To: design team
Subject: kick-off, basic rack power distribution unit, 1U, 12 outlets

Server-room installers need a plain, dependable way to feed a rack from one detachable cord. They want no switching or metering, only twelve outlets and overload protection that staff can restore from the face without tools.

**Volume and cost.** 20,000 a year, at a factory cost of 25 euros or less.

**Ratings.** 100 to 240 V, 16 A in all, 10 A an outlet. Room air 0 to 40 °C, no forced air, closed to a 12 mm finger. Keep 3 mm of air between bare live metal and any metal case. Earth path 0.1 ohm at most.

**Fits and mates**
- 19-inch rack, 1U: space 44.45 mm high, panel 482.6 mm wide, 450 mm between posts. M6 screws at 465.1 mm across and 15.875 mm apart in height.
- No more than 50 mm deep behind the front of the posts.
- Outlets IEC 60320 C13: groove 30 x 22 mm round a boss 23 x 15.8 mm, 18 mm deep. Pins 2 x 4 mm, 14 mm apart, earth 4 mm off their line.
- Inlet C20: recess 29 x 21 mm, 20 mm deep. Blades 6 x 2 mm, 13 mm apart, earth 8 mm off and making first.
- An outside earth point for an M4 ring lug.

**Handling.** A hand pushes a plug or the cord in with up to 150 N. Plugs must come out at 10 to 50 N, the cord at up to 60 N. A thumb may press any closed part of the face with 100 N. Mass without cord under 0.9 kg, so that one person can hold it in place while driving the screws.

**Our shop.** We make power strips. Our moulding presses take nothing longer than 150 mm. Hand wiring is the bottleneck: no more than eight hand-fitted leads a unit.

---

**What the rack and the plugs demand**

The body must pass between posts 450 mm apart, screw heads included, and stay under 44.45 mm in height. Twelve outlets, an inlet and the protection share one face. The mechanical loads are local: 150 N on one socket, 50 to 60 N pulling out, 100 N from a thumb. The worst push for the mounting is on an end outlet, where one ear takes nearly all of it.

**Fitting twelve sockets into 450 mm**

Each C13 groove is 30 mm one way and 22 mm the other. With the long side along the row and 1.2 mm walls, the pitch is at least 32.4 mm. Twelve sockets, inlet, breaker, end pieces, end plates and screw heads then need about 455 mm, which is too long.

So the long side lies across the unit, and the pitch is 30 mm. The row is 12 x 30 for the outlets, 21 for the breaker, 30 for the inlet, 20 for a blank and 2.5 at each end: 436 mm. The blank covers the place where the housing is earthed.

**A row of modules instead of one long face**

A single twelve-way moulding would be 360 mm long, and our presses stop at 150 mm. Each outlet is therefore its own module, and one mould makes all 240,000 a year, which also serves the cost aim. Breaker carrier, inlet and blank have the same flanges. Modules butt, and a 1.5 mm tongue laps each seam.

The row slides into a channel and needs no screws of its own. Row length varies with fifteen modules in it, so each end insulator has two small pips that the end bracket crushes by 0.4 mm. That clamps the row.

**The housing**

A folded trough in 1 mm steel would weigh about 0.45 kg and take the unit to about 0.84 kg. That leaves 0.06 kg for the rails and screw seats it still needs, and each of them is one more piece to join. An extruded 6063-T6 channel, 44 x 45 mm with 2 mm walls, weighs about 0.33 kg and has lips, ledges and screw ports in its section. It is sawn, drilled once and powder coated.

The flanges are 2.5 mm thick in a 2.8 mm groove, with 0.4 mm side play. A 150 N push puts 75 N on each ledge: 75 x 1.5 / (30 x 1.5² / 6) = 10 MPa, which is small for this alloy.

**Ears that reach the posts**

Two brackets of 1.5 mm DC01 steel close the ends and turn outwards as ears. Each has three slots, 14 x 7 mm. If one ear takes the whole 150 N over the 5.5 mm between plate and post, the slotted section sees 150 x 5.5 / (23 x 1.5² / 6) = 96 MPa, against a yield of at least 140 MPa. With the unit shifted 1.9 mm in its slots the lever is 7.4 mm and the stress 129 MPa. A progressive die makes both brackets; one gets two more holes and an earth mark.

**Feeding 36 contacts without 36 wires**

Bought sockets with tabs would need a lead from each to the next on three poles, 33 links in all. The limit is eight. Three tinned copper buses, 4 x 1.5 mm, run behind the outlets instead, and only six leads remain.

Each contact is riveted and soldered to its bus before any plastic is near. At 20 A a bus carries 20 / ((4 - 1.3) x 1.5) = 4.9 A/mm² past a rivet hole. The buses lie 3 mm apart, with a 1.1 mm plastic fence between them.

**Gripping a pin**

The contact is a U of 0.65 mm phosphor bronze, 5.5 mm wide, with a 0.84 mm throat. A 2 mm pin moves each leaf 0.58 mm. With 14.3 mm of spring length, 3EIδ/L³ gives about 8 N. Six leaves at a friction of 0.22 to 0.63 hold a plug with 11 to 31 N.

The pins' push goes through contact and bus to a ribbed cover, heat-staked to the outlet by two posts. On pulling, the contact's tongue and nose bear on the outlet's back.

**Overload protection in a shallow body**

A fuse would need a spare and often a tool, so a push-to-reset thermal breaker sits in the line lead. Its trip point falls in warm air, and a 16 A unit could trip at full load in a 40 °C room. I choose 20 A and size buses, leads and blades for that current.

The breaker's case ends 26 mm below the face. Straight terminals of about 20 mm and a 12 mm lead bend would reach 58 mm, past the depth limit. Flag terminals turn the leads sideways and end 41 mm below the face.

A slotted nut, sunk in a well, holds the breaker. A soft cap over the button has its own nut, so removing the cap does not free the breaker.

**The inlet**

Its leads are soldered to the blade tails, so the body is glass-filled PA6; the other mouldings are PC V0. The blades are 2 mm brass, nickel plated, pressed in to a shoulder and staked. The earth blade stands 3 mm taller in the recess than the others, so it makes first.

**Earthing painted metal**

Paint insulates, so no bond relies on surfaces that merely touch:
- The earth bus feeds a lug on the near bracket, which carries the outside M4 screw.
- A second lead from the earth blade goes to a stud clinched in the channel's back.
- Toothed washers under two end screws bond the far bracket to the channel.

The earth points are masked during coating.

**Order of assembly**

1. Rivet and solder the contacts to the buses.
2. Butt the outlets, lay in the buses from behind and stake on the covers.
3. Press and stake the blades; fit breaker, nut and cap to the carrier.
4. Solder the leads, with a heat sink on tags and blades, and push on the breaker's terminals.
5. Slide the row into the channel. Nut the channel's earth lug through the open mouth, then slide in the blank.
6. Lay one insulator on the near bracket, then screw the earth lug to that bracket. Fit the other insulator and both brackets, drive four screws, and add the outside earth screw.
7. Test polarity, earth continuity and insulation.

**Check against the brief**

- Height: met at nominal size, 44 mm in 44.45 mm. Powder coat takes about 0.2 mm of the gap, so the extrusion must be ordered to +0.25 mm or closer.
- Between posts: met, 446.6 mm over the screw heads. A 1 mm ring lug makes it 447.6 mm, and the slots let the unit shift 1.9 mm each way to centre it.
- Panel width and rack holes: met, 482.6 mm, with three slots an ear.
- Depth behind the posts: met, 44 mm of 50 mm.
- C20 sizes: met at the recess floor, with 0.35 mm more at the face from draft; earth leads by 3 mm.
- C13 sizes: met for the groove at the face and for the boss at its foot. Draft narrows the groove to 29.7 x 21.7 mm at its floor and the boss to 22.7 x 15.5 mm at the face, so the fit of plugs is to be tested.
- Mass: met, 0.72 kg against 0.9 kg.
- Leads: met, six.
- Outside earth point: met, an M4 screw on the near bracket.
- Longest moulding: met, about 43 mm.
- Air to the metal case: met at nominal sizes; the margin is thin, so tolerances are to be checked on the first units. The nearest point is between the line bus's end tag and the earth standoff, 3.8 mm, or about 3.1 mm with all play taken up, the bracket's in its screw holes included.
- Push and pull loads: push met by the sums above for ledges, and for ears at nominal thickness. Sheet 0.1 mm too thin would see 148 MPa, over yield, so it must be ordered at no less than 1.45 mm. The pull, at most 60 N, stresses lips and ears less. Mouldings to be tested.
- Plug withdrawal: to be tested. The low estimate is close to 10 N; if plugs fall below it, the contact's throat must be narrowed. The cord's 60 N limit is to be tested too.
- 16 A at 40 °C: to be tested. Loss is estimated at 3 W. The bus has only 3 mm² of copper beside each solder eye, so temperature is measured there.
- Finger access, earth resistance and insulation for 240 V: to be tested.
- Overload protection: not met. The 20 A breaker does not hold the unit to 16 A, nor an outlet to 10 A. Before release, a 16 A hydraulic-magnetic breaker, whose trip point does not fall in warm air, must replace it, and an outlet must pass a heat test at the current which that breaker lets through. Whether such a breaker fits the carrier and the channel's depth is still to be checked. The model still has the 20 A thermal breaker. Its button meets the need for a reset without tools, and the new one must too.
- Cost: not shown to be within 25 euros; pieces, tools and wiring time must be costed before release. One outlet mould, one contact for all poles, one bracket die and few leads serve it.

Trade-offs I accept:
- One trip drops all twelve loads.
- The outside earth screw faces the post, so its lug goes on before the unit does.

design.py (build123d, millimetres) builds the pieces and their assembly, and ends with product, the parts list, where each made piece names the folder of its shop programs. Its other words: bodies: what moves as one, the first standing still; joins: how the copies of a body hold; joints: a tree, each at 0 in the pose drawn; holds_by: the pair that keeps a setting, or hand, or load; flexible: thin and springy; cables: drawn only; order: each copy with the way it comes from, and how far; show: about six seconds of the product at work; set: formed after fitting; yearly: how many are made in a year; spec: the ratings, loads, sizes and flows of such a product; tools: tool points with their payload.

FILE: design.py
"""1U rack power distribution unit: one C20 inlet, a 20 A breaker and twelve C13 outlets."""
from math import isclose, radians, tan

from build123d import *


# Channel
WIDTH, HEIGHT, LENGTH = 44, 45, 436
CORNER_R, EDGE_R, MOUTH = 2, 0.4, 37
LINE_DOWN, LINE_R = 3.2, 0.3
WALL, LIP, LEDGE = 2, 1.2, 1.5
PORT_X, PORT_Z = 18.7, HEIGHT / 2
PORT_D, PORT_R, PORT_SLIT = 2.3, 2.4, 1.3
STUD_X, STUD_L = -8, 10

# Brackets: EIA-310 rack, 19 inch, 1U
PANEL, RACK_PITCH = 482.6, 15.875
SHEET, BEND_R, EAR_R, EAR_TOP = 1.5, 1.2, 2.5, HEIGHT + 0.5
SLOT_L, SLOT_W, SLOT_SPAN = 14, 7, 461  # the slots take in the rack's holes, 465.1 apart
SCREW_HOLE = 3.4
EARTH_X, EARTH_Z, EARTH_THREAD = 14.5, 6.5, 4
STANDOFF_D, STANDOFF_L, STANDOFF_THREAD = 7.1, 14, 6.5
CLINCH_D, CLINCH_H, CLINCH_HOLE, CLINCH_SHANK = 7.9, 2, 5.4, 1.4
CLINCH_GRIP = 0.09
MARK_DEPTH, MARK_LINE, MARK_PITCH, MARK_BARS = 0.15, 0.5, 1.2, (3.5, 5, 6.5)

# Modules: z = 0 is the face
OUTLETS, PITCH = 12, 30
END_L, CARRIER_L, INLET_L, BLANK_L = 2.5, 21, 30, 20
FACE_W, FACE_STEP, FACE_R, SEAM = 34.4, 1.5, 0.8, 1.2
PLAY, SIDE_PLAY, DRAFT = 0.25, 0.4, 0.5
FLANGE_W, DECK, SKIRT, PLATE, SKIN, RIB = 40.2, 4, 4.5, 2, 1.5, 1
LAP, LAP_W, LAP_T, LAP_PLAY = 1.5, 36, 1.2, 0.1
PIP_X, PIP, CRUSHED_PIP = 12, (0.7, 0.9), (0.94, 0.5)  # across and high; they yield at about 80 N

# Outlet: IEC 60320 C13 (sheet F)
BOSS_W, BOSS_L, BOSS_H, BOSS_BEVEL, BOSS_R = 23, 15.8, 18, 5.5, 4.5
GROOVE_W, GROOVE_L, GROOVE_BEVEL, GROOVE_R = 30, 22, 6, 6
POLE_X, POLE_Y, PIN_SLOT = 7, 2, (2.6, 5)
POLES = {"line": (-POLE_X, POLE_Y), "earth": (0, -POLE_Y), "neutral": (POLE_X, POLE_Y)}
SOCKET_Y = -0.8
SHROUD, FENCE_T, SIDE_FENCE_L, BACK = 1.2, 1.1, 8, BOSS_H + PLATE
POCKET_L, POCKET_R, CORE_L, CORE_D, CORE_X = 7, 0.4, 24.8, 3.2, 5.7
POST_X, POST_D, POST_TAIL, POST_HEAD = 12, 3, 3, (5, 1)
COVER_W, COVER_L, COVER_RIM, PAD_W, PAD_H = 30, 20, 3.5, 2.5, 1.1

# Contacts and buses, sized for the 20 A that the breaker lets through
STRIP, STRIP_R, CONTACT_W, CONTACT_FOOT = 0.65, 1.3, 5.5, 1.5
LEAF, LEAF_LEAN, TIP, TIP_FLARE = 11.5, 8, 2.2, 20  # a 2 mm pin spreads the 0.8 throat, and is gripped with 8 N a leaf
NOSE, RIVET_Y = 4.5, 6.2  # from the contact's middle
RIVET_D, RIVET_HOLE, RIVET_HEAD = 1.2, 1.3, (2.1, 0.72)
BUS_W, BUS_T, BUS_R, TAG, TAG_END, TAG_GAP = 4, 1.5, 1.5, 10, 2.8, 1
BUS_RUN = (OUTLETS - 1) * PITCH + COVER_L + 2 * (TAG_GAP - BUS_R)
BUS_HOLES = [PITCH * (k - (OUTLETS - 1) / 2) + POLE_Y - RIVET_Y for k in range(OUTLETS)]
FENCE_H = STRIP + BUS_T + PAD_H

# Inlet: IEC 60320 C20
RECESS_W, RECESS_L, RECESS_H, RECESS_R = 29, 21, 20, 3
BLADE_W, BLADE_T, BLADE_R, BLADE_X, BLADE_Y = 6, 2, 1.5, 6.5, 4
BLADE_H, EARTH_LEAD = 15.5, 3
BLADE_LAND, BLADE_TAPER = 0.6, 25
BLADES = {"line": (-BLADE_X, -BLADE_Y), "earth": (0, BLADE_Y), "neutral": (BLADE_X, -BLADE_Y)}
SHANK_W, SEAT, STAKE = 5.2, 4.5, (0.5, 0.8)
EYE_W, EYE_L, EYE_DOWN, EYE_PITCH, EYE_END = 2, 4, 11, 6, 4

# Breaker
NECK_D, NECK_FLAT, NOSE_D, NOSE_TOP = 10, 4.3, 9, 5.3
NUT_D, NUT_H, CAP_D, CAP_TOP, CAP_WALL = 20, 3.5, 8.2, 10, 0.6
BUTTON_D, BUTTON_TOP, STROKE = 6, 6.3, 3
CASE, TAB, TAB_X = (26, 14, 22), (0.8, 6.3, 8), 7
BEAD_D, BEAD_Z, CAP_BORE = 13, 2.4, 8.7
RING_D, RING_H, WELL_D, WELL_H = 14, 2.4, 14.6, 2.5
FLAG, FLAG_D, FLAG_L = (4.5, 9.5, 11.5), 6.5, 9

# Fasteners
END_SCREW, EARTH_HEAD = (2.9, 9.5, 5.5, 2.4, 1), (8, 3.1, 0.45)  # ISO 7049 and ISO 7045, as make_screw takes them
WASHER_T, SPRING_WASHER_T, HEXAGON, HEXAGON_TURN = 0.8, 0.9, 7.9, -20
TOOTHED_T, END_WASHER_T, STUD_NUT = 0.5, 0.4, (7, 3.2)
LUG_D, LUG_T, LUG_L, BARREL_D, BARREL_L, BARREL_Z = 8, 1, 14, 5.6, 6, 3

# Places along the channel
END_Y = LENGTH / 2
OUTLET_Y = [-END_Y + END_L + PITCH * (k + 0.5) for k in range(OUTLETS)]
CARRIER_Y = OUTLET_Y[-1] + (PITCH + CARRIER_L) / 2
INLET_Y = CARRIER_Y + (CARRIER_L + INLET_L) / 2
BLANK_Y = INLET_Y + (INLET_L + BLANK_L) / 2
BUS_Y, BUS_Z = (OUTLET_Y[0] + OUTLET_Y[-1]) / 2 + SOCKET_Y, HEIGHT - BACK - STRIP
LUG_Y = -END_Y - SHEET + STANDOFF_L + TOOTHED_T
TAG_Z, CASE_Z = BUS_Z - BUS_T - BUS_R - TAG + TAG_END, HEIGHT - DECK - CASE[2]

UP, DOWN = (Align.CENTER, Align.CENTER, Align.MIN), (Align.CENTER, Align.CENTER, Align.MAX)
STANDING, HANGING = (Align.CENTER, Align.MIN), (Align.CENTER, Align.MAX)


def channel_section():
    with BuildSketch() as section:
        Rectangle(WIDTH, HEIGHT, align=STANDING)
        with Locations((0, WALL)):
            Rectangle(MOUTH, HEIGHT, align=STANDING, mode=Mode.SUBTRACT)
            Rectangle(WIDTH - 2 * WALL, HEIGHT - DECK - LEDGE - WALL, align=STANDING, mode=Mode.SUBTRACT)
        with Locations((0, HEIGHT - DECK)):  # grooves for the modules' flanges
            Rectangle(FLANGE_W + 2 * SIDE_PLAY, DECK - LIP, align=STANDING, mode=Mode.SUBTRACT)
        fillet([v for v in section.vertices() if v.Y > 0], EDGE_R)
        fillet(section.vertices().group_by(Axis.Y)[0], CORNER_R)
        with Locations((0, PORT_Z)):  # screw ports
            with PolarLocations(PORT_X, 2):
                Circle(PORT_R)
                Rectangle(PORT_R, 2 * PORT_R, align=(Align.MIN, Align.CENTER))
                Circle(PORT_D / 2, mode=Mode.SUBTRACT)
            Rectangle(2 * PORT_X, PORT_SLIT, mode=Mode.SUBTRACT)
        fillet([v for v in section.vertices() if isclose(abs(v.Y - PORT_Z), PORT_SLIT / 2)], EDGE_R)
        with Locations((0, HEIGHT - LINE_DOWN)), PolarLocations(WIDTH / 2, 2):
            Circle(LINE_R, mode=Mode.SUBTRACT)
    return section.sketch


def make_channel():
    section = channel_section()
    with BuildPart() as channel:
        extrude(Plane.XZ * section, END_Y, both=True)
        with Locations(Pos(STUD_X, BLANK_Y) * Rot(X=180)):  # left sharp for the earth stud to clinch in
            Hole(EARTH_THREAD / 2, WALL)
    return channel.part


def make_far_bracket():
    """The plate's inner face is y = 0, and the ear points to -y."""
    reach = PANEL / 2 - END_Y
    with BuildPart() as bracket:
        with BuildSketch(Plane.YZ) as angle:
            Polygon((0, 0), (0, EAR_TOP), (-reach, EAR_TOP), (-reach, EAR_TOP - SHEET), (-SHEET, EAR_TOP - SHEET), (-SHEET, 0), align=None)
            fillet(angle.vertices().sort_by_distance((0, EAR_TOP))[0], BEND_R + SHEET)
            fillet(angle.vertices().sort_by_distance((-SHEET, EAR_TOP - SHEET))[0], BEND_R)
        extrude(amount=WIDTH / 2, both=True)
        fillet(bracket.edges().filter_by(Axis.Z).group_by(Axis.Y)[0], EAR_R)
        fillet(bracket.edges().filter_by(Axis.Y).group_by(Axis.Z)[0], CORNER_R)
        with BuildSketch(Plane.XY.offset(EAR_TOP)):
            with Locations((0, END_Y - SLOT_SPAN / 2)), GridLocations(RACK_PITCH, 0, 3, 1):
                SlotOverall(SLOT_L, SLOT_W, rotation=90)
        extrude(amount=-SHEET, mode=Mode.SUBTRACT)
        with BuildSketch(Plane.XZ):
            with Locations((-PORT_X, PORT_Z), (PORT_X, PORT_Z)):
                Circle(SCREW_HOLE / 2)
        extrude(amount=SHEET, mode=Mode.SUBTRACT)
    return bracket.part


def make_earth_bracket():
    plain = make_far_bracket()
    with BuildPart() as bracket:
        add(plain)
        for x, hole in ((-EARTH_X, STANDOFF_D), (EARTH_X, CLINCH_HOLE)):  # for the clinch standoff and nut
            with Locations(Plane.XZ), Locations((x, EARTH_Z)):
                Hole(hole / 2)
        with BuildSketch(Plane.XZ.offset(SHEET)):  # earth symbol
            for k, bar in enumerate(MARK_BARS):
                with Locations(((k - 0.5) * MARK_PITCH, EARTH_Z)):
                    Rectangle(MARK_LINE, bar)
            with Locations((1.5 * MARK_PITCH, EARTH_Z)):
                Rectangle(MARK_BARS[0], MARK_LINE, align=(Align.MIN, Align.CENTER))
        extrude(amount=-MARK_DEPTH, mode=Mode.SUBTRACT)
    return bracket.part


def make_insulator(pip=CRUSHED_PIP):
    """Lies flat: y is the channel's z, and z = 0 faces the modules."""
    thickness = END_L - CRUSHED_PIP[1]
    with BuildPart() as insulator:
        with BuildSketch():
            with Locations((0, WALL + SIDE_PLAY)):
                Rectangle(MOUTH - 2 * SIDE_PLAY, HEIGHT - WALL - SIDE_PLAY, align=STANDING)
                Rectangle(WIDTH - 2 * (WALL + SIDE_PLAY), HEIGHT - DECK - LEDGE - WALL - 2 * SIDE_PLAY, align=STANDING)
            with Locations((0, HEIGHT - DECK)):
                Rectangle(FLANGE_W, DECK - FACE_STEP, align=STANDING)
            with Locations((-WIDTH / 2, PORT_Z), (WIDTH / 2, PORT_Z)):  # clears the screw ports
                SlotCenterToCenter(WIDTH - 2 * PORT_X, 2 * (PORT_R + SIDE_PLAY), mode=Mode.SUBTRACT)
            with Locations((-WIDTH / 2, 0), (WIDTH / 2, 0)):  # clears the earth points
                RectangleRounded(WIDTH - 2 * EARTH_X + STANDOFF_D + SKIN, 2 * EARTH_Z + STANDOFF_D + SKIN, STANDOFF_D / 2, mode=Mode.SUBTRACT)
        extrude(amount=thickness)
        with Locations((0, HEIGHT - DECK + LAP_T / 2)):
            Box(LAP_W, LAP_T, LAP, align=DOWN)  # tongue
            with Locations((-PIP_X, 0, thickness), (PIP_X, 0, thickness)):  # the bracket crushes these, and so clamps the row
                Cylinder(pip[0] / 2, pip[1], align=UP)
    return insulator.part


def rebates(length, last=False):
    """Under a module's near end, for its neighbour's tongue; the last module has one at each end."""
    with BuildPart() as room:
        with Locations((0, 0, -DECK)), PolarLocations((length - LAP) / 2, 2 if last else 1, -90):
            Box(LAP, LAP_W + 2 * PLAY, LAP_T + LAP_PLAY, align=UP)
    return room.part


def deck(length, face, last=False):
    """The top of a module: a face between the lips, on flanges that run in the grooves. Modules butt, and every seam is lapped."""
    room = rebates(length, last)
    with BuildPart() as top:
        with Locations((0, 0, -DECK)):
            Box(FLANGE_W, length, DECK - FACE_STEP, align=UP)
            if not last:
                with Locations((0, (length + LAP) / 2)):
                    Box(LAP_W, LAP, LAP_T, align=UP)
        extrude(face, -FACE_STEP)
        chamfer(top.edges().group_by(Axis.Z)[-1], 0.2)
        add(room, mode=Mode.SUBTRACT)
    return top.part


def coupler_deck(length):
    return deck(length, RectangleRounded(FACE_W, length - 2 * SEAM, FACE_R))


def flat_module(length, last=False):
    width = MOUTH - 2 * SIDE_PLAY
    top = deck(length, Rectangle(width, length), last)
    with BuildPart() as module:
        add(top)
        with BuildSketch(Plane.XY.offset(-DECK)):  # a skirt carries a thumb's push across the channel
            RectangleRounded(width, length - 2 * LAP, RIB + SKIN)
        extrude(amount=-SKIRT, taper=DRAFT)
        with BuildSketch(Plane.XY.offset(-DECK - SKIRT)):
            RectangleRounded(width - 2 * SKIN, length - 2 * (LAP + SKIN), RIB)
        extrude(amount=DECK + SKIRT - PLATE, taper=DRAFT, mode=Mode.SUBTRACT)
    return module.part


def make_blank():
    return flat_module(BLANK_L, last=True)


def make_carrier():
    plain = flat_module(CARRIER_L)
    with BuildPart() as carrier:
        add(plain)
        Cylinder(WELL_D / 2 + SKIN, DECK, align=DOWN)
        Cylinder(WELL_D / 2, WELL_H, align=DOWN, mode=Mode.SUBTRACT)  # the panel nut lies in a well under the cap
        with BuildSketch():  # the flat keeps the breaker from turning
            Circle(NECK_D / 2 + 0.15)
            split(bisect_by=Plane.YZ.offset(NECK_FLAT + 0.15), keep=Keep.BOTTOM)
        extrude(amount=-DECK, mode=Mode.SUBTRACT)
    return carrier.part


def coupler(width, length, bevel, radius):
    """The outline of a C13 coupler, bevelled on the earth's side."""
    with BuildSketch() as outline:
        with Locations((0, SOCKET_Y)):
            Rectangle(width, length)
        chamfer(outline.vertices().group_by(Axis.Y)[0], bevel)
        fillet(outline.vertices().sort_by(Axis.Y)[:4], 1)
        fillet(outline.vertices().group_by(Axis.Y)[-1], radius)
    return outline.sketch


def make_outlet(staked=True):
    """Surround, groove and boss are one moulding; the contacts go in from the back."""
    top = coupler_deck(PITCH)
    groove, boss = coupler(GROOVE_W, GROOVE_L, GROOVE_BEVEL, GROOVE_R), coupler(BOSS_W, BOSS_L, BOSS_BEVEL, BOSS_R)
    back = Plane((0, SOCKET_Y, -BACK))
    with BuildPart() as outlet:
        add(top)
        with BuildSketch(Plane.XY.offset(-DECK)):  # cored at the corners
            RectangleRounded(GROOVE_W + SHROUD, CORE_L, RIB)
        extrude(amount=DECK - PLATE, mode=Mode.SUBTRACT)
        with BuildSketch(Plane.XY.offset(-PLATE)):
            add(groove)
            offset(amount=SHROUD)
        extrude(amount=PLATE - BACK, taper=DRAFT)
        extrude(groove, -BOSS_H, taper=DRAFT, mode=Mode.SUBTRACT)
        extrude(Pos(Z=-BOSS_H) * boss, BOSS_H, taper=DRAFT)
        fillet(outlet.edges().filter_by_position(Axis.Z, -BOSS_H - 0.1, -BOSS_H + 0.1), EDGE_R)
        with BuildSketch(back):  # a pocket for each contact, the rest cored
            with Locations(*POLES.values()):
                RectangleRounded(POLE_X - FENCE_T, POCKET_L, POCKET_R)
            with Locations((0, POCKET_L / 2 - POLE_Y + RIB)):
                RectangleRounded(POLE_X - FENCE_T, 2 * POLE_Y, 0.8, align=STANDING)
            with Locations((0, POLE_Y - RIVET_Y)), GridLocations(2 * CORE_X, 0, 2, 1):
                Circle(CORE_D / 2)
        extrude(amount=BACK - SKIN, taper=DRAFT, mode=Mode.SUBTRACT)
        with BuildSketch(back), Locations((0, POLE_Y - RIVET_Y)), GridLocations(2 * POLE_X, 0, 2, 1):  # clears the rivets' heads
            Circle(CORE_D / 2)
        extrude(amount=PAD_H, mode=Mode.SUBTRACT)
        with BuildSketch(), Locations((0, SOCKET_Y)), Locations(*POLES.values()):
            Rectangle(*PIN_SLOT)
        extrude(amount=-SKIN, mode=Mode.SUBTRACT)
        with BuildSketch(back):  # fences between and beside the buses
            with GridLocations(POLE_X, 0, 2, 1):
                Rectangle(FENCE_T, COVER_L)
            with GridLocations(2 * POST_X, 0, 2, 1):
                Rectangle(SHROUD, SIDE_FENCE_L)
        extrude(amount=-FENCE_H, taper=DRAFT)
        with BuildSketch(back), GridLocations(2 * POST_X, 0, 2, 1):  # two posts are heat-staked over the cover
            Circle(POST_D / 2)
        extrude(amount=-FENCE_H - PLATE - (0 if staked else POST_TAIL), taper=DRAFT)
        if staked:
            with Locations(back.offset(-FENCE_H - PLATE)), GridLocations(2 * POST_X, 0, 2, 1):
                Cylinder(POST_HEAD[0] / 2, POST_HEAD[1], align=DOWN)
    return outlet.part


def make_cover():
    """z = 0 lies on the outlet's fences; a pad behind each contact takes its pin's push."""
    with BuildPart() as cover:
        with BuildSketch():
            RectangleRounded(COVER_W, COVER_L, RIB)
        extrude(amount=-PLATE)
        with BuildSketch(Plane.XY.offset(-PLATE)), GridLocations(0, COVER_L - SKIN, 1, 2):
            Rectangle(COVER_W - 2 * RIB, SKIN)
        extrude(amount=-COVER_RIM, taper=2 * DRAFT)
        with Locations(*POLES.values()):
            Box(PAD_W, CONTACT_W, PAD_H, align=UP)
        with GridLocations(2 * POST_X, 0, 2, 1):
            Hole(POST_D / 2 + 0.05)
    return cover.part


def make_contact():
    """Two leaves on a foot, which lies on the bus at z = 0. Its tongue is riveted there; tongue and nose lie
    under the outlet's back, which takes a plug's pull."""
    radius = STRIP_R + STRIP / 2
    with BuildPart() as contact:
        with BuildSketch(Plane.XZ):
            with BuildLine() as middle:
                foot = Line((0, STRIP / 2), (CONTACT_FOOT / 2, STRIP / 2))
                root = JernArc(foot @ 1, foot % 1, radius, 90 + LEAF_LEAN)
                leaf = PolarLine(root @ 1, LEAF, direction=root % 1)
                throat = JernArc(leaf @ 1, leaf % 1, radius, -LEAF_LEAN - TIP_FLARE)
                PolarLine(throat @ 1, TIP, direction=throat % 1)
            trace(line_width=STRIP)
            mirror(about=Plane.YZ)
        extrude(amount=CONTACT_W / 2, both=True)
        with BuildSketch():
            with Locations((0, NOSE)):
                Rectangle(CONTACT_FOOT, NOSE + RIVET_Y, align=HANGING)
            with Locations((0, -RIVET_Y)):
                Rectangle(BUS_W, BUS_W)
                Circle(RIVET_HOLE / 2, mode=Mode.SUBTRACT)
        extrude(amount=STRIP)
    return contact.part


def make_bus():
    """Its top is z = 0; a solder tag is turned down at each end."""
    half, drop = BUS_RUN / 2 + BUS_R + BUS_T, BUS_T + BUS_R + TAG
    with BuildPart() as bus:
        with BuildSketch(Plane.YZ) as side:
            Rectangle(2 * half, drop, align=HANGING)
            fillet(side.vertices().group_by(Axis.Y)[-1], BUS_R + BUS_T)
            with Locations((0, -BUS_T)):
                RectangleRounded(2 * (half - BUS_T), 2 * drop, BUS_R, align=HANGING, mode=Mode.SUBTRACT)
        extrude(amount=BUS_W / 2, both=True)
        with BuildSketch(Plane.XZ), Locations((0, TAG_END - drop)):
            SlotOverall(EYE_L, EYE_W, rotation=90)
        extrude(amount=half, both=True, mode=Mode.SUBTRACT)
        with Locations([(0, y) for y in BUS_HOLES]):
            Hole(RIVET_HOLE / 2)
    return bus.part


def make_rivet():
    grip, (head_d, head_h) = STRIP + BUS_T, RIVET_HEAD
    with BuildPart() as rivet:
        with BuildSketch(Plane.XZ):
            with BuildLine():
                Polyline((head_d / 2, 0), (RIVET_D / 2, 0), (RIVET_D / 2, -grip), (head_d / 2, -grip))
                TangentArc((0, -grip - head_h), (head_d / 2, -grip), tangent=(1, 0))
                Line((0, -grip - head_h), (0, head_h))
                TangentArc((0, head_h), (head_d / 2, 0), tangent=(1, 0))
            make_face()
        revolve(axis=Axis.Z)
    return rivet.part


def make_inlet():
    top = coupler_deck(INLET_L)
    mouth = 2 * RECESS_H * tan(radians(DRAFT))
    with BuildPart() as inlet:
        add(top)
        with BuildSketch(Plane.XY.offset(-DECK)):
            RectangleRounded(RECESS_W + 2 * SKIN + PLAY, RECESS_L + 2 * SKIN + PLAY, RECESS_R + SKIN)
        extrude(amount=DECK - RECESS_H - PLATE, taper=DRAFT)
        with BuildSketch():
            RectangleRounded(RECESS_W + mouth, RECESS_L + mouth, RECESS_R)
        extrude(amount=-RECESS_H, taper=DRAFT, mode=Mode.SUBTRACT)
        fillet(inlet.edges().group_by(Axis.Z)[1], EDGE_R)
        with BuildSketch(Plane.XY.offset(-RECESS_H - PLATE)), Locations(*BLADES.values()):  # the blades' seats
            RectangleRounded(SHANK_W + 2 * SKIN, BLADE_T + 2 * SKIN, RIB)
        extrude(amount=PLATE - SEAT, taper=2 * DRAFT)
        with BuildSketch(Plane.XY.offset(-RECESS_H - SEAT)), Locations(*BLADES.values()):
            Rectangle(SHANK_W + 0.05, BLADE_T + 0.05)  # with its draft, the slot grips the shank under the shoulder
        extrude(amount=SEAT, taper=DRAFT, mode=Mode.SUBTRACT)
    return inlet.part


def blade_outline(height, eyes, staked):
    """y = 0 is the shoulder, which bears on the inlet's floor."""
    with BuildSketch() as outline:
        Rectangle(BLADE_W, height, align=STANDING)
        fillet(outline.vertices().group_by(Axis.Y)[-1], BLADE_R)
        Rectangle(SHANK_W, EYE_DOWN + (eyes - 1) * EYE_PITCH + EYE_END, align=HANGING)
        with Locations([(0, -EYE_DOWN - k * EYE_PITCH) for k in range(eyes)]):  # a solder eye for each lead
            SlotOverall(EYE_L, EYE_W, rotation=90, mode=Mode.SUBTRACT)
        if staked:  # a lug is pushed up out of each edge, under the seat
            with Locations((0, -SEAT)):
                Rectangle(SHANK_W + 2 * STAKE[0], STAKE[1], align=HANGING)
            with Locations((0, -SEAT - 1.5 * STAKE[1])), GridLocations(SHANK_W - STAKE[0], 0, 2, 1):
                Rectangle(*STAKE, mode=Mode.SUBTRACT)
    return outline.sketch

def make_blade(height=BLADE_H, eyes=1, staked=True):
    outline = blade_outline(height, eyes, staked)
    with BuildPart() as blade:
        extrude(Plane.XZ * outline, BLADE_T / 2, both=True)
        with BuildSketch(Plane.YZ):  # lead-in on both faces
            run = (BLADE_T - BLADE_LAND) / 2 / tan(radians(BLADE_TAPER))
            Polygon((BLADE_LAND / 2, height), (BLADE_T / 2, height - run), (BLADE_T / 2, height), align=None)
            mirror(about=Plane.YZ)
        extrude(amount=BLADE_W / 2, both=True, mode=Mode.SUBTRACT)
    return blade.part

def make_earth_blade():
    """Its longer tip makes first and breaks last; one eye feeds the earth bus, the other the channel."""
    return make_blade(BLADE_H + EARTH_LEAD, eyes=2)


def make_breaker():
    with BuildPart() as breaker:
        with Locations((0, 0, -DECK)):
            Cylinder(NECK_D / 2, DECK + BEAD_Z, align=UP)
            Cylinder(NOSE_D / 2, DECK + NOSE_TOP, align=UP)
            split(bisect_by=Plane.YZ.offset(NECK_FLAT), keep=Keep.BOTTOM)
            Box(*CASE, align=DOWN)
        with Locations((0, 0, -DECK - CASE[2])), GridLocations(2 * TAB_X, 0, 2, 1):  # supply and load tabs, DIN 46244
            Box(*TAB, align=DOWN)
        Cylinder(BUTTON_D / 2 + 0.1, NOSE_TOP, align=UP, mode=Mode.SUBTRACT)
    return breaker.part


def make_panel_nut():
    """Holds the breaker, with the cap on or off; only a peg spanner undoes it."""
    with BuildPart() as nut:
        Cylinder(RING_D / 2, RING_H, align=UP)
        Hole(NECK_D / 2)
        with Locations((0, 0, RING_H)):
            Box(RING_D, 2, 0.8, align=DOWN, mode=Mode.SUBTRACT)
    return nut.part


def make_flag():
    """A sleeved push-on terminal; its rolled jaws grip the tab, and its crimp barrel points to +y."""
    with BuildPart() as flag:
        Box(*FLAG, align=DOWN)
        with BuildSketch(Plane.XZ.offset(FLAG[1] / 2)), Locations((0, -FLAG[2])):
            Circle(FLAG_D / 2)
        extrude(amount=-FLAG[1] / 2 - FLAG_L)
        Box(TAB[0] - 0.08, *TAB[1:], align=DOWN, mode=Mode.SUBTRACT)
    return flag.part


def make_button():
    with BuildPart() as button:
        Cylinder(BUTTON_D / 2, BUTTON_TOP, align=UP)
        fillet(button.edges().sort_by(Axis.Z)[-1], 0.6)
    return button.part


def make_cap():
    """Stretched over the breaker's nose; its bead lies in the nut."""
    with BuildPart() as cap:
        with Locations((0, 0, BEAD_Z)):
            Cylinder(NECK_D / 2 + PLAY, NOSE_TOP + CAP_WALL - BEAD_Z, align=UP)
            fillet(cap.edges().sort_by(Axis.Z)[-1], CAP_WALL)
            Cylinder(CAP_D / 2, CAP_TOP - BEAD_Z, align=UP)
            fillet(cap.edges().sort_by(Axis.Z)[-1], 2 * CAP_WALL)
            Cylinder(BEAD_D / 2, CAP_WALL, align=UP)
            Cylinder(CAP_BORE / 2, NOSE_TOP - BEAD_Z, align=UP, mode=Mode.SUBTRACT)
            Cylinder(CAP_D / 2 - CAP_WALL, CAP_TOP - CAP_WALL - BEAD_Z, align=UP, mode=Mode.SUBTRACT)
    return cap.part


def make_cap_nut():
    cap = make_cap()
    with BuildPart() as nut:
        Cylinder(NUT_D / 2, NUT_H, align=UP)
        fillet(nut.edges().sort_by(Axis.Z)[-1], 0.8)
        Hole(NECK_D / 2)
        add(cap, mode=Mode.SUBTRACT)
    return nut.part


def make_screw(d, length, head_d, head_h, point):
    """A pan head with a cross recess."""
    with BuildPart() as screw:
        Cylinder(d / 2, length, align=DOWN)
        chamfer(screw.edges().sort_by(Axis.Z)[0], point)
        Cylinder(head_d / 2, head_h, align=UP)
        fillet(screw.edges().sort_by(Axis.Z)[-1], head_h / 2)
        for plane in (Plane.XZ, Plane.YZ):
            with BuildSketch(plane), Locations((0, head_h)):
                Trapezoid(0.55 * head_d, 0.6 * head_h, 55, rotation=180, align=STANDING)
            extrude(amount=d / 9, both=True, mode=Mode.SUBTRACT)
    return screw.part


def make_washer(outside, thickness, bore=4.3, slit=0, teeth=0):
    with BuildPart() as washer:
        with BuildSketch():
            Circle(outside / 2)
            Circle(bore / 2, mode=Mode.SUBTRACT)
            if slit:
                Rectangle(slit, outside, align=HANGING, mode=Mode.SUBTRACT)
            if teeth:
                with PolarLocations(outside / 2, teeth):
                    Rectangle(outside / 4, outside / 8, mode=Mode.SUBTRACT)
        extrude(amount=thickness)
    return washer.part


def make_standoff():
    """z = 0 is the bracket's outer face."""
    with BuildPart() as standoff:
        with BuildSketch():  # the rest of the head sinks into the sheet
            RegularPolygon(HEXAGON / 2, 6, major_radius=False, rotation=HEXAGON_TURN)
        extrude(amount=-0.2)
        Cylinder((STANDOFF_D + CLINCH_GRIP) / 2, SHEET, align=UP)
        Cylinder(STANDOFF_D / 2, STANDOFF_L, align=UP)
        with Locations((0, 0, STANDOFF_L)):
            Hole(EARTH_THREAD / 2, STANDOFF_THREAD + 1)
    return standoff.part


def make_earth_nut():
    """Its body lies behind the bracket, whose inner face is z = 0: the screw draws it onto the sheet."""
    with BuildPart() as nut:
        Cylinder(CLINCH_D / 2, CLINCH_H, align=UP)
        Cylinder((CLINCH_HOLE + CLINCH_GRIP) / 2, CLINCH_SHANK, align=DOWN)
        Hole(EARTH_THREAD / 2)
    return nut.part


def make_stud():
    """Its head lies flush in the channel's back, z = 0."""
    with BuildPart() as stud:
        Cylinder(EARTH_THREAD / 2, STUD_L, align=UP)
        chamfer(stud.edges().sort_by(Axis.Z)[-1], 0.45)
        Cylinder((EARTH_THREAD + CLINCH_GRIP) / 2, WALL, align=UP)  # the ribbed head sinks into the wall
    return stud.part


def make_stud_nut():
    with BuildPart() as nut:
        with BuildSketch():
            RegularPolygon(STUD_NUT[0] / 2, 6, major_radius=False)
        extrude(amount=STUD_NUT[1])
        Hole(EARTH_THREAD / 2)
    return nut.part


def make_lug():
    with BuildPart() as lug:
        Cylinder(LUG_D / 2, LUG_T, align=UP)
        Box(LUG_L, BARREL_D, LUG_T, align=(Align.MIN, Align.CENTER, Align.MIN))
        with BuildSketch(Plane.YZ.offset(LUG_L)), Locations((0, BARREL_Z)):
            Circle(BARREL_D / 2)
        extrude(amount=-BARREL_L)
        Hole(EARTH_THREAD / 2 + 0.15)
    return lug.part


if __name__ == "__main__":
    outlet, cover, contact, rivet, bus = make_outlet(), make_cover(), make_contact(), make_rivet(), make_bus()
    blade, flag, insulator, lug = make_blade(), make_flag(), make_insulator(), make_lug()
    end_screw, end_washer = make_screw(*END_SCREW), make_washer(6, END_WASHER_T, bore=3.2, teeth=6)
    toothed, spring_washer = make_washer(LUG_D, TOOTHED_T, teeth=8), make_washer(7.6, SPRING_WASHER_T, slit=0.5)
    outward, inward = Rot(X=90), Rot(X=-90)
    ends = [Pos(Y=-END_Y), Pos(Y=END_Y) * Rot(Z=180)]
    near_ports, far_ports = ([end * Pos(x, -SHEET, PORT_Z) * outward for x in (-PORT_X, PORT_X)] for end in ends)
    rails = [Pos(x, BUS_Y, BUS_Z) * Rot(Z=180 * (pole == "earth")) for pole, (x, _) in POLES.items()]
    riveted = [rail * Pos(Y=y) for rail in rails for y in BUS_HOLES]
    earth_point = Pos(EARTH_X, -END_Y - SHEET, EARTH_Z) * outward
    lug_point, stud_point = Pos(-EARTH_X, LUG_Y, EARTH_Z) * inward, Pos(STUD_X, BLANK_Y, WALL + TOOTHED_T)
    on_carrier, in_inlet = Pos(0, CARRIER_Y, HEIGHT), Pos(0, INLET_Y, HEIGHT - RECESS_H)
    assembly = Compound(children=[
        Location() * make_channel(),  # Channel-1
        ends[0] * make_earth_bracket(),  # Earth bracket-1
        ends[1] * make_far_bracket(),  # Far bracket-1
        *[end * Pos(Y=END_L) * outward * insulator for end in ends],  # Insulator
        *[port * end_screw for port in near_ports],  # End screw
        *[port * end_washer for port in far_ports],  # End washer
        *[port * Pos(Z=END_WASHER_T) * end_screw for port in far_ports],  # End screw
        *[Pos(0, y, HEIGHT) * outlet for y in OUTLET_Y],  # Outlet
        *[Pos(0, y + SOCKET_Y, HEIGHT - BACK - FENCE_H) * cover for y in OUTLET_Y],  # Cover
        *[rail * bus for rail in rails],  # Bus
        *[place * Pos(Y=RIVET_Y) * contact for place in riveted],  # Contact
        *[place * Pos(Z=STRIP) * rivet for place in riveted],  # Rivet
        on_carrier * make_carrier(),  # Carrier-1
        on_carrier * make_breaker(),  # Breaker-1
        on_carrier * make_button(),  # Reset button-1
        on_carrier * Pos(Z=-WELL_H) * make_panel_nut(),  # Panel nut-1
        on_carrier * make_cap_nut(),  # Cap nut-1
        on_carrier * make_cap(),  # Cap-1
        *[Pos(0, CARRIER_Y, CASE_Z) * Rot(Z=turn) * Pos(X=TAB_X) * flag for turn in (0, 180)],  # Push-on terminal
        Pos(0, INLET_Y, HEIGHT) * make_inlet(),  # Inlet-1
        *[in_inlet * Pos(BLADES[pole]) * blade for pole in ("line", "neutral")],  # Blade
        in_inlet * Pos(BLADES["earth"]) * make_earth_blade(),  # Earth blade-1
        Pos(0, BLANK_Y, HEIGHT) * make_blank(),  # Blank-1
        Pos(EARTH_X, -END_Y, EARTH_Z) * inward * make_earth_nut(),  # Earth nut-1
        earth_point * make_washer(9, WASHER_T),  # Washer-1
        earth_point * Pos(Z=WASHER_T) * spring_washer,  # Spring washer-1
        earth_point * Pos(Z=WASHER_T + SPRING_WASHER_T) * make_screw(EARTH_THREAD, 8, *EARTH_HEAD),  # Earth screw-1
        lug_point * Pos(Z=-TOOTHED_T - STANDOFF_L) * make_standoff(),  # Standoff-1
        *[point * Pos(Z=-TOOTHED_T) * toothed for point in (lug_point, stud_point)],  # Toothed washer
        *[point * lug for point in (lug_point, stud_point)],  # Earth lug
        lug_point * Pos(Z=LUG_T) * make_screw(EARTH_THREAD, 6, *EARTH_HEAD),  # Lug screw-1
        Pos(STUD_X, BLANK_Y) * make_stud(),  # Earth stud-1
        stud_point * Pos(Z=LUG_T) * spring_washer,  # Spring washer-2
        stud_point * Pos(Z=LUG_T + SPRING_WASHER_T) * make_stud_nut(),  # Stud nut-1
    ])


def copies(piece, count, first=1):
    return [f"{piece}-{k}" for k in range(first, first + count)]


def put(names, way=None, travel=30):
    return {"put": names, "from": way, "travel": travel} if way else {"put": names}


def lead(colour, *route):
    """An insulated lead of 4 mm2. Its end is crimped, or pressed to 1.8 x 3, hooked through an eye and soldered."""
    return {"d": 4, "finish": f"{colour} plastic", "through": [["frame", at, way] for at, way in route]}


ABOVE, BELOW, NEAR, FAR, RIGHT, LEFT = [0, 0, 1], [0, 0, -1], [0, -1, 0], [0, 1, 0], [1, 0, 0], [-1, 0, 0]
TAGS = {pole: [x, BUS_Y + BUS_RUN / 2 + BUS_R + BUS_T, TAG_Z] for pole, (x, _) in POLES.items()}
EYE_Z, FLAG_Z = HEIGHT - RECESS_H - EYE_DOWN, CASE_Z - FLAG[2]
TAILS = {pole: [x, INLET_Y + y - BLADE_T / 2, EYE_Z] for pole, (x, y) in BLADES.items()}
LANE, LOOP, TURN_Y = 17, 13, OUTLET_Y[-1] - PITCH / 2  # leads run beside the walls, and turn on three times their diameter
SOCKETS, COVERS = (copies(piece, OUTLETS) for piece in ("Outlet", "Cover"))
CONTACTS, RIVETS = (copies(piece, len(POLES) * OUTLETS) for piece in ("Contact", "Rivet"))
COMBS = {f"Bus-{k + 1}": slice(k * OUTLETS, (k + 1) * OUTLETS) for k in range(len(POLES))}
FLAGS = copies("Push-on terminal", 2)
PAINT, RESIN = "#474341 paint", "#4c4846 plastic"
BREAKER = "thermal circuit breaker, push to reset, 20 A 250 V, neck M10x1"
CAP = "breaker cap, clear silicone on a round nut M10x1"


def moulded(folder, material="PC V0"):
    return {"folder": folder, "material": material, "finish": RESIN}


product = {
    "name": "1U 12-outlet basic PDU",
    "yearly": 20000,
    "pieces": {
        "Channel": {"folder": "channel", "material": "aluminium 6063-T6", "finish": PAINT},
        "Earth bracket": {"folder": "earth_bracket", "material": "steel DC01", "finish": PAINT},
        "Far bracket": {"folder": "far_bracket", "material": "steel DC01", "finish": PAINT},
        "Insulator": {**moulded("insulator"), "set": True},
        "Outlet": {**moulded("outlet"), "set": True},
        "Cover": moulded("cover"),
        "Carrier": moulded("carrier"),
        "Inlet": moulded("inlet", "PA6-GF30 V0"),  # bears the soldering of its blades
        "Blank": moulded("blank"),
        "Bus": {"folder": "bus", "material": "copper", "finish": "tin"},
        "Contact": {"folder": "contact", "material": "phosphor bronze", "finish": "tin", "flexible": True},
        "Rivet": {"bought": f"RIVET {RIVET_D}x{STRIP + BUS_T:g}", "material": "copper", "finish": "tin"},
        "Blade": {"folder": "blade", "material": "brass C260", "finish": "nickel", "set": True},
        "Earth blade": {"folder": "earth_blade", "material": "brass C260", "finish": "nickel", "set": True},
        "Breaker": {"bought": BREAKER, "material": "bakelite", "finish": "black plastic", "grams": 16,
                    "threads": [{"male": True, "d": NECK_D, "pitch": 1, "from": [0, 0, -DECK], "to": [0, 0, BEAD_Z]}]},
        "Reset button": {"bought": BREAKER, "material": "PA6", "finish": "black plastic", "grams": 0.3},
        "Panel nut": {"bought": "slotted round panel nut M10x1", "material": "brass", "finish": "nickel", "grams": 1.5,
                      "threads": [{"male": False, "d": NECK_D, "pitch": 1, "from": [0, 0, 0], "to": [0, 0, RING_H]}]},
        "Push-on terminal": {"bought": "sleeved push-on flag terminal 6.3 x 0.8, 4 to 6 mm2", "material": "brass", "finish": "yellow plastic", "grams": 2},
        "Cap nut": {"bought": CAP, "material": "PA6", "finish": "black plastic", "grams": 1,
                    "threads": [{"male": False, "d": NECK_D, "pitch": 1, "from": [0, 0, 0], "to": [0, 0, BEAD_Z]}]},
        "Cap": {"bought": CAP, "material": "silicone", "finish": "clear", "grams": 0.2},
        "End screw": {"bought": "TAPPING 2.9x9.5", "finish": "nickel"},
        "End washer": {"bought": "toothed lock washer DIN 6797 for M3", "material": "spring steel", "finish": "nickel", "grams": 0.05},  # bonds the far bracket
        "Earth screw": {"bought": "ISO7045 M4x8", "finish": "nickel"},
        "Earth nut": {"bought": "self-clinching nut M4, knurled shank", "material": "steel", "finish": "zinc steel", "grams": 0.7,
                      "threads": [{"male": False, "d": EARTH_THREAD, "pitch": 0.7, "from": [0, 0, -CLINCH_SHANK], "to": [0, 0, CLINCH_H]}]},
        "Washer": {"bought": "ISO7089 M4", "finish": "nickel"},
        "Spring washer": {"bought": "spring lock washer DIN 127 for M4", "material": "spring steel", "finish": "nickel", "grams": 0.2},
        # Clinched into a masked hole after coating, so its head is black-plated instead of painted over
        "Standoff": {"bought": "blind self-clinching standoff M4 x 14, hexagon head, black zinc", "material": "steel", "finish": "blackened steel", "grams": 3.6,
                     "threads": [{"male": False, "d": EARTH_THREAD, "pitch": 0.7, "from": [0, 0, STANDOFF_L], "to": [0, 0, STANDOFF_L - STANDOFF_THREAD]}]},
        "Earth lug": {"bought": "crimp ring terminal for M4, 4 to 6 mm2", "material": "copper", "finish": "tin", "grams": 1.5},
        "Toothed washer": {"bought": "toothed lock washer DIN 6797 for M4", "material": "spring steel", "finish": "zinc steel", "grams": 0.1},
        "Lug screw": {"bought": "ISO7045 M4x6"},
        "Earth stud": {"bought": "self-clinching flush-head stud M4 x 10", "material": "steel", "finish": "zinc steel", "grams": 1,
                       "threads": [{"male": True, "d": EARTH_THREAD, "pitch": 0.7, "from": [0, 0, WALL], "to": [0, 0, STUD_L]}]},
        "Stud nut": {"bought": "ISO4032 M4"},
    },
    "bodies": {"frame": ["Channel-1"], "button": ["Reset button-1"]},
    "joins": [
        *[[contact, bus, "solder"] for bus, comb in COMBS.items() for contact in CONTACTS[comb]],  # the solder conducts, the rivet holds
        *[[outlet, cover, "stake"] for outlet, cover in zip(SOCKETS, COVERS)],
        *[[blade, "Inlet-1", "stake"] for blade in ("Blade-1", "Blade-2", "Earth blade-1")],
        *[[flag, "Breaker-1", "press"] for flag in FLAGS],  # pushed onto its brass tabs
        ["Standoff-1", "Earth bracket-1", "press"], ["Earth nut-1", "Earth bracket-1", "press"], ["Earth stud-1", "Channel-1", "press"],  # clinched
    ],
    "joints": [{"name": "trip", "type": "slide", "on": "frame", "moves": "button", "at": [0, CARRIER_Y, HEIGHT], "axis": ABOVE,
                "range": [0, STROKE], "holds_by": ["Reset button-1", "Breaker-1"]}],
    "cables": [  # inlet to breaker, breaker to line bus, neutral, earth
        lead("brown", ([-BLADE_X, INLET_Y - BLADE_Y + BLADE_T / 2, EYE_Z], [-2, 3, 0]), ([LANE - 2 * LOOP, INLET_Y + 6, EYE_Z], FAR),
             ([LANE - LOOP, INLET_Y + 6 + LOOP, EYE_Z], RIGHT), ([LANE, INLET_Y + 6, 12], [0, -6, -1]), ([TAB_X, CARRIER_Y + FLAG_L, FLAG_Z], NEAR)),
        lead("brown", ([-TAB_X, CARRIER_Y - FLAG_L, FLAG_Z], NEAR), ([2 * LOOP - LANE, TURN_Y, FLAG_Z], NEAR), ([LOOP - LANE, TURN_Y - LOOP, FLAG_Z], LEFT),
             ([-LANE, TURN_Y, 10], [0, 6, 1]), ([-POLE_X, BUS_Y + BUS_RUN / 2 + BUS_R, TAG_Z], FAR)),
        lead("blue", (TAILS["neutral"], [1, -2, 0]), ([13, CARRIER_Y + 1, TAG_Z], NEAR), (TAGS["neutral"], [-3, -4, 0])),
        lead("green", (TAILS["earth"], NEAR), (TAGS["earth"], NEAR)),
        # Channel and earth bracket have a lead each, slack enough to fit its lug
        lead("green", ([0, INLET_Y + BLADE_Y + BLADE_T / 2, EYE_Z - EYE_PITCH], [2, 1, 0]), ([8, BLANK_Y - 18.5, 7.5], [8, 0, -1]),
             ([LANE, BLANK_Y - 9.5, 6], [0, 12, -1]), ([STUD_X + LUG_L, BLANK_Y, WALL + TOOTHED_T + BARREL_Z], LEFT)),
        lead("green", ([0, BUS_Y - BUS_RUN / 2 - BUS_R, TAG_Z], FAR), ([LANE - 2 * LOOP, LUG_Y + 20, 12], [0, 6, -1]), ([LANE - LOOP, LUG_Y + 20 + LOOP, 9], [6, 0, -1]),
             ([LANE, LUG_Y + 20, EARTH_Z], NEAR), ([LUG_L - EARTH_X, LUG_Y + BARREL_Z, EARTH_Z], LEFT)),
    ],
    "order": [
        # The buses take their contacts away from the plastics; the leads are soldered once the covers are on, with a heat sink on tags and blades.
        *[{"group": bus, "steps": [put([bus]), put(CONTACTS[comb], ABOVE), put(RIVETS[comb], ABOVE)]} for bus, comb in COMBS.items()],
        {"group": "breaker", "steps": [
            put(["Carrier-1"]), put(["Breaker-1", "Reset button-1"], BELOW), put(["Panel nut-1"], ABOVE), put(["Cap nut-1", "Cap-1"], ABOVE)]},
        {"group": "inlet", "steps": [put(["Inlet-1"]), put(["Blade-1", "Blade-2", "Earth blade-1"], ABOVE, 50)]},
        {"group": "row", "steps": [
            put(SOCKETS[:1]), *[put([outlet], FAR) for outlet in SOCKETS[1:]], *[put([f"@{bus}"], BELOW) for bus in COMBS], put(COVERS, BELOW),
            put(["@breaker"], FAR), put(["@inlet"], FAR), put(FLAGS, BELOW)]},
        {"group": "earth end", "steps": [
            put(["Earth bracket-1"]), put(["Standoff-1"], NEAR), put(["Earth nut-1"], FAR), put(["Insulator-1"], FAR),
            *[put([name], FAR) for name in ("Toothed washer-1", "Earth lug-1", "Lug screw-1")]]},
        put(["Channel-1"]), put(["Earth stud-1"], BELOW), put(["@row"], NEAR, LENGTH),
        *[put([name], ABOVE, HEIGHT) for name in ("Toothed washer-2", "Earth lug-2", "Spring washer-2", "Stud nut-1")],
        put(["Blank-1"], FAR), put(["Insulator-2"], FAR), put(["Far bracket-1"], FAR),
        put(copies("End washer", 2), FAR), put(copies("End screw", 2, 3), FAR), put(["@earth end"], NEAR), put(copies("End screw", 2), NEAR),
        put(["Washer-1"], NEAR), put(["Spring washer-1"], NEAR), put(["Earth screw-1"], NEAR),
    ],
    "show": [{"move": {"trip": 0}, "seconds": 1}, {"move": {"trip": STROKE}, "seconds": 0.3}, {"move": {"trip": STROKE}, "seconds": 2},
             {"move": {"trip": 0}, "seconds": 1.5}, {"move": {"trip": 0}, "seconds": 1}],
    "spec": {
        # Watts are what it passes on at its rated 16 A; it loses about 3. Grams are with its leads and without the cord.
        "size": [WIDTH, PANEL, HEIGHT + CAP_TOP], "grams": 720, "volts": 240, "watts": 3840, "ip": 20,
        "mates": [["Earth bracket-1", "rack 19 1U"], ["Outlet-1", "C13"], ["Inlet-1", "C20"]],
        "swap": {"pull": ABOVE, "grip": "Earth bracket-1", "tools": True},
        "amps": {**dict.fromkeys([*COMBS, "Blade-1", "Blade-2"], 20), "Contact-1": 10},
        "live": dict.fromkeys(["Blade-1", "Blade-2", *(name for bus in ("Bus-1", "Bus-3") for name in (bus, *CONTACTS[COMBS[bus]], *RIVETS[COMBS[bus]]))], 240),
        # A hand's push on a plug or on the face, the pins' push on the contacts, and the greatest pull that withdraws a plug or the cord.
        "loads": [{"on": "Outlet-6", "newtons": 150, "way": BELOW}, {"on": "Outlet-6", "newtons": 50, "way": ABOVE},
                  {"on": "Cover-6", "newtons": 60, "way": BELOW},
                  {"on": "Inlet-1", "newtons": 150, "way": BELOW}, {"on": "Inlet-1", "newtons": 60, "way": ABOVE},
                  {"on": "Carrier-1", "newtons": 100, "way": BELOW}, {"on": "Blank-1", "newtons": 100, "way": BELOW}],
    },
}
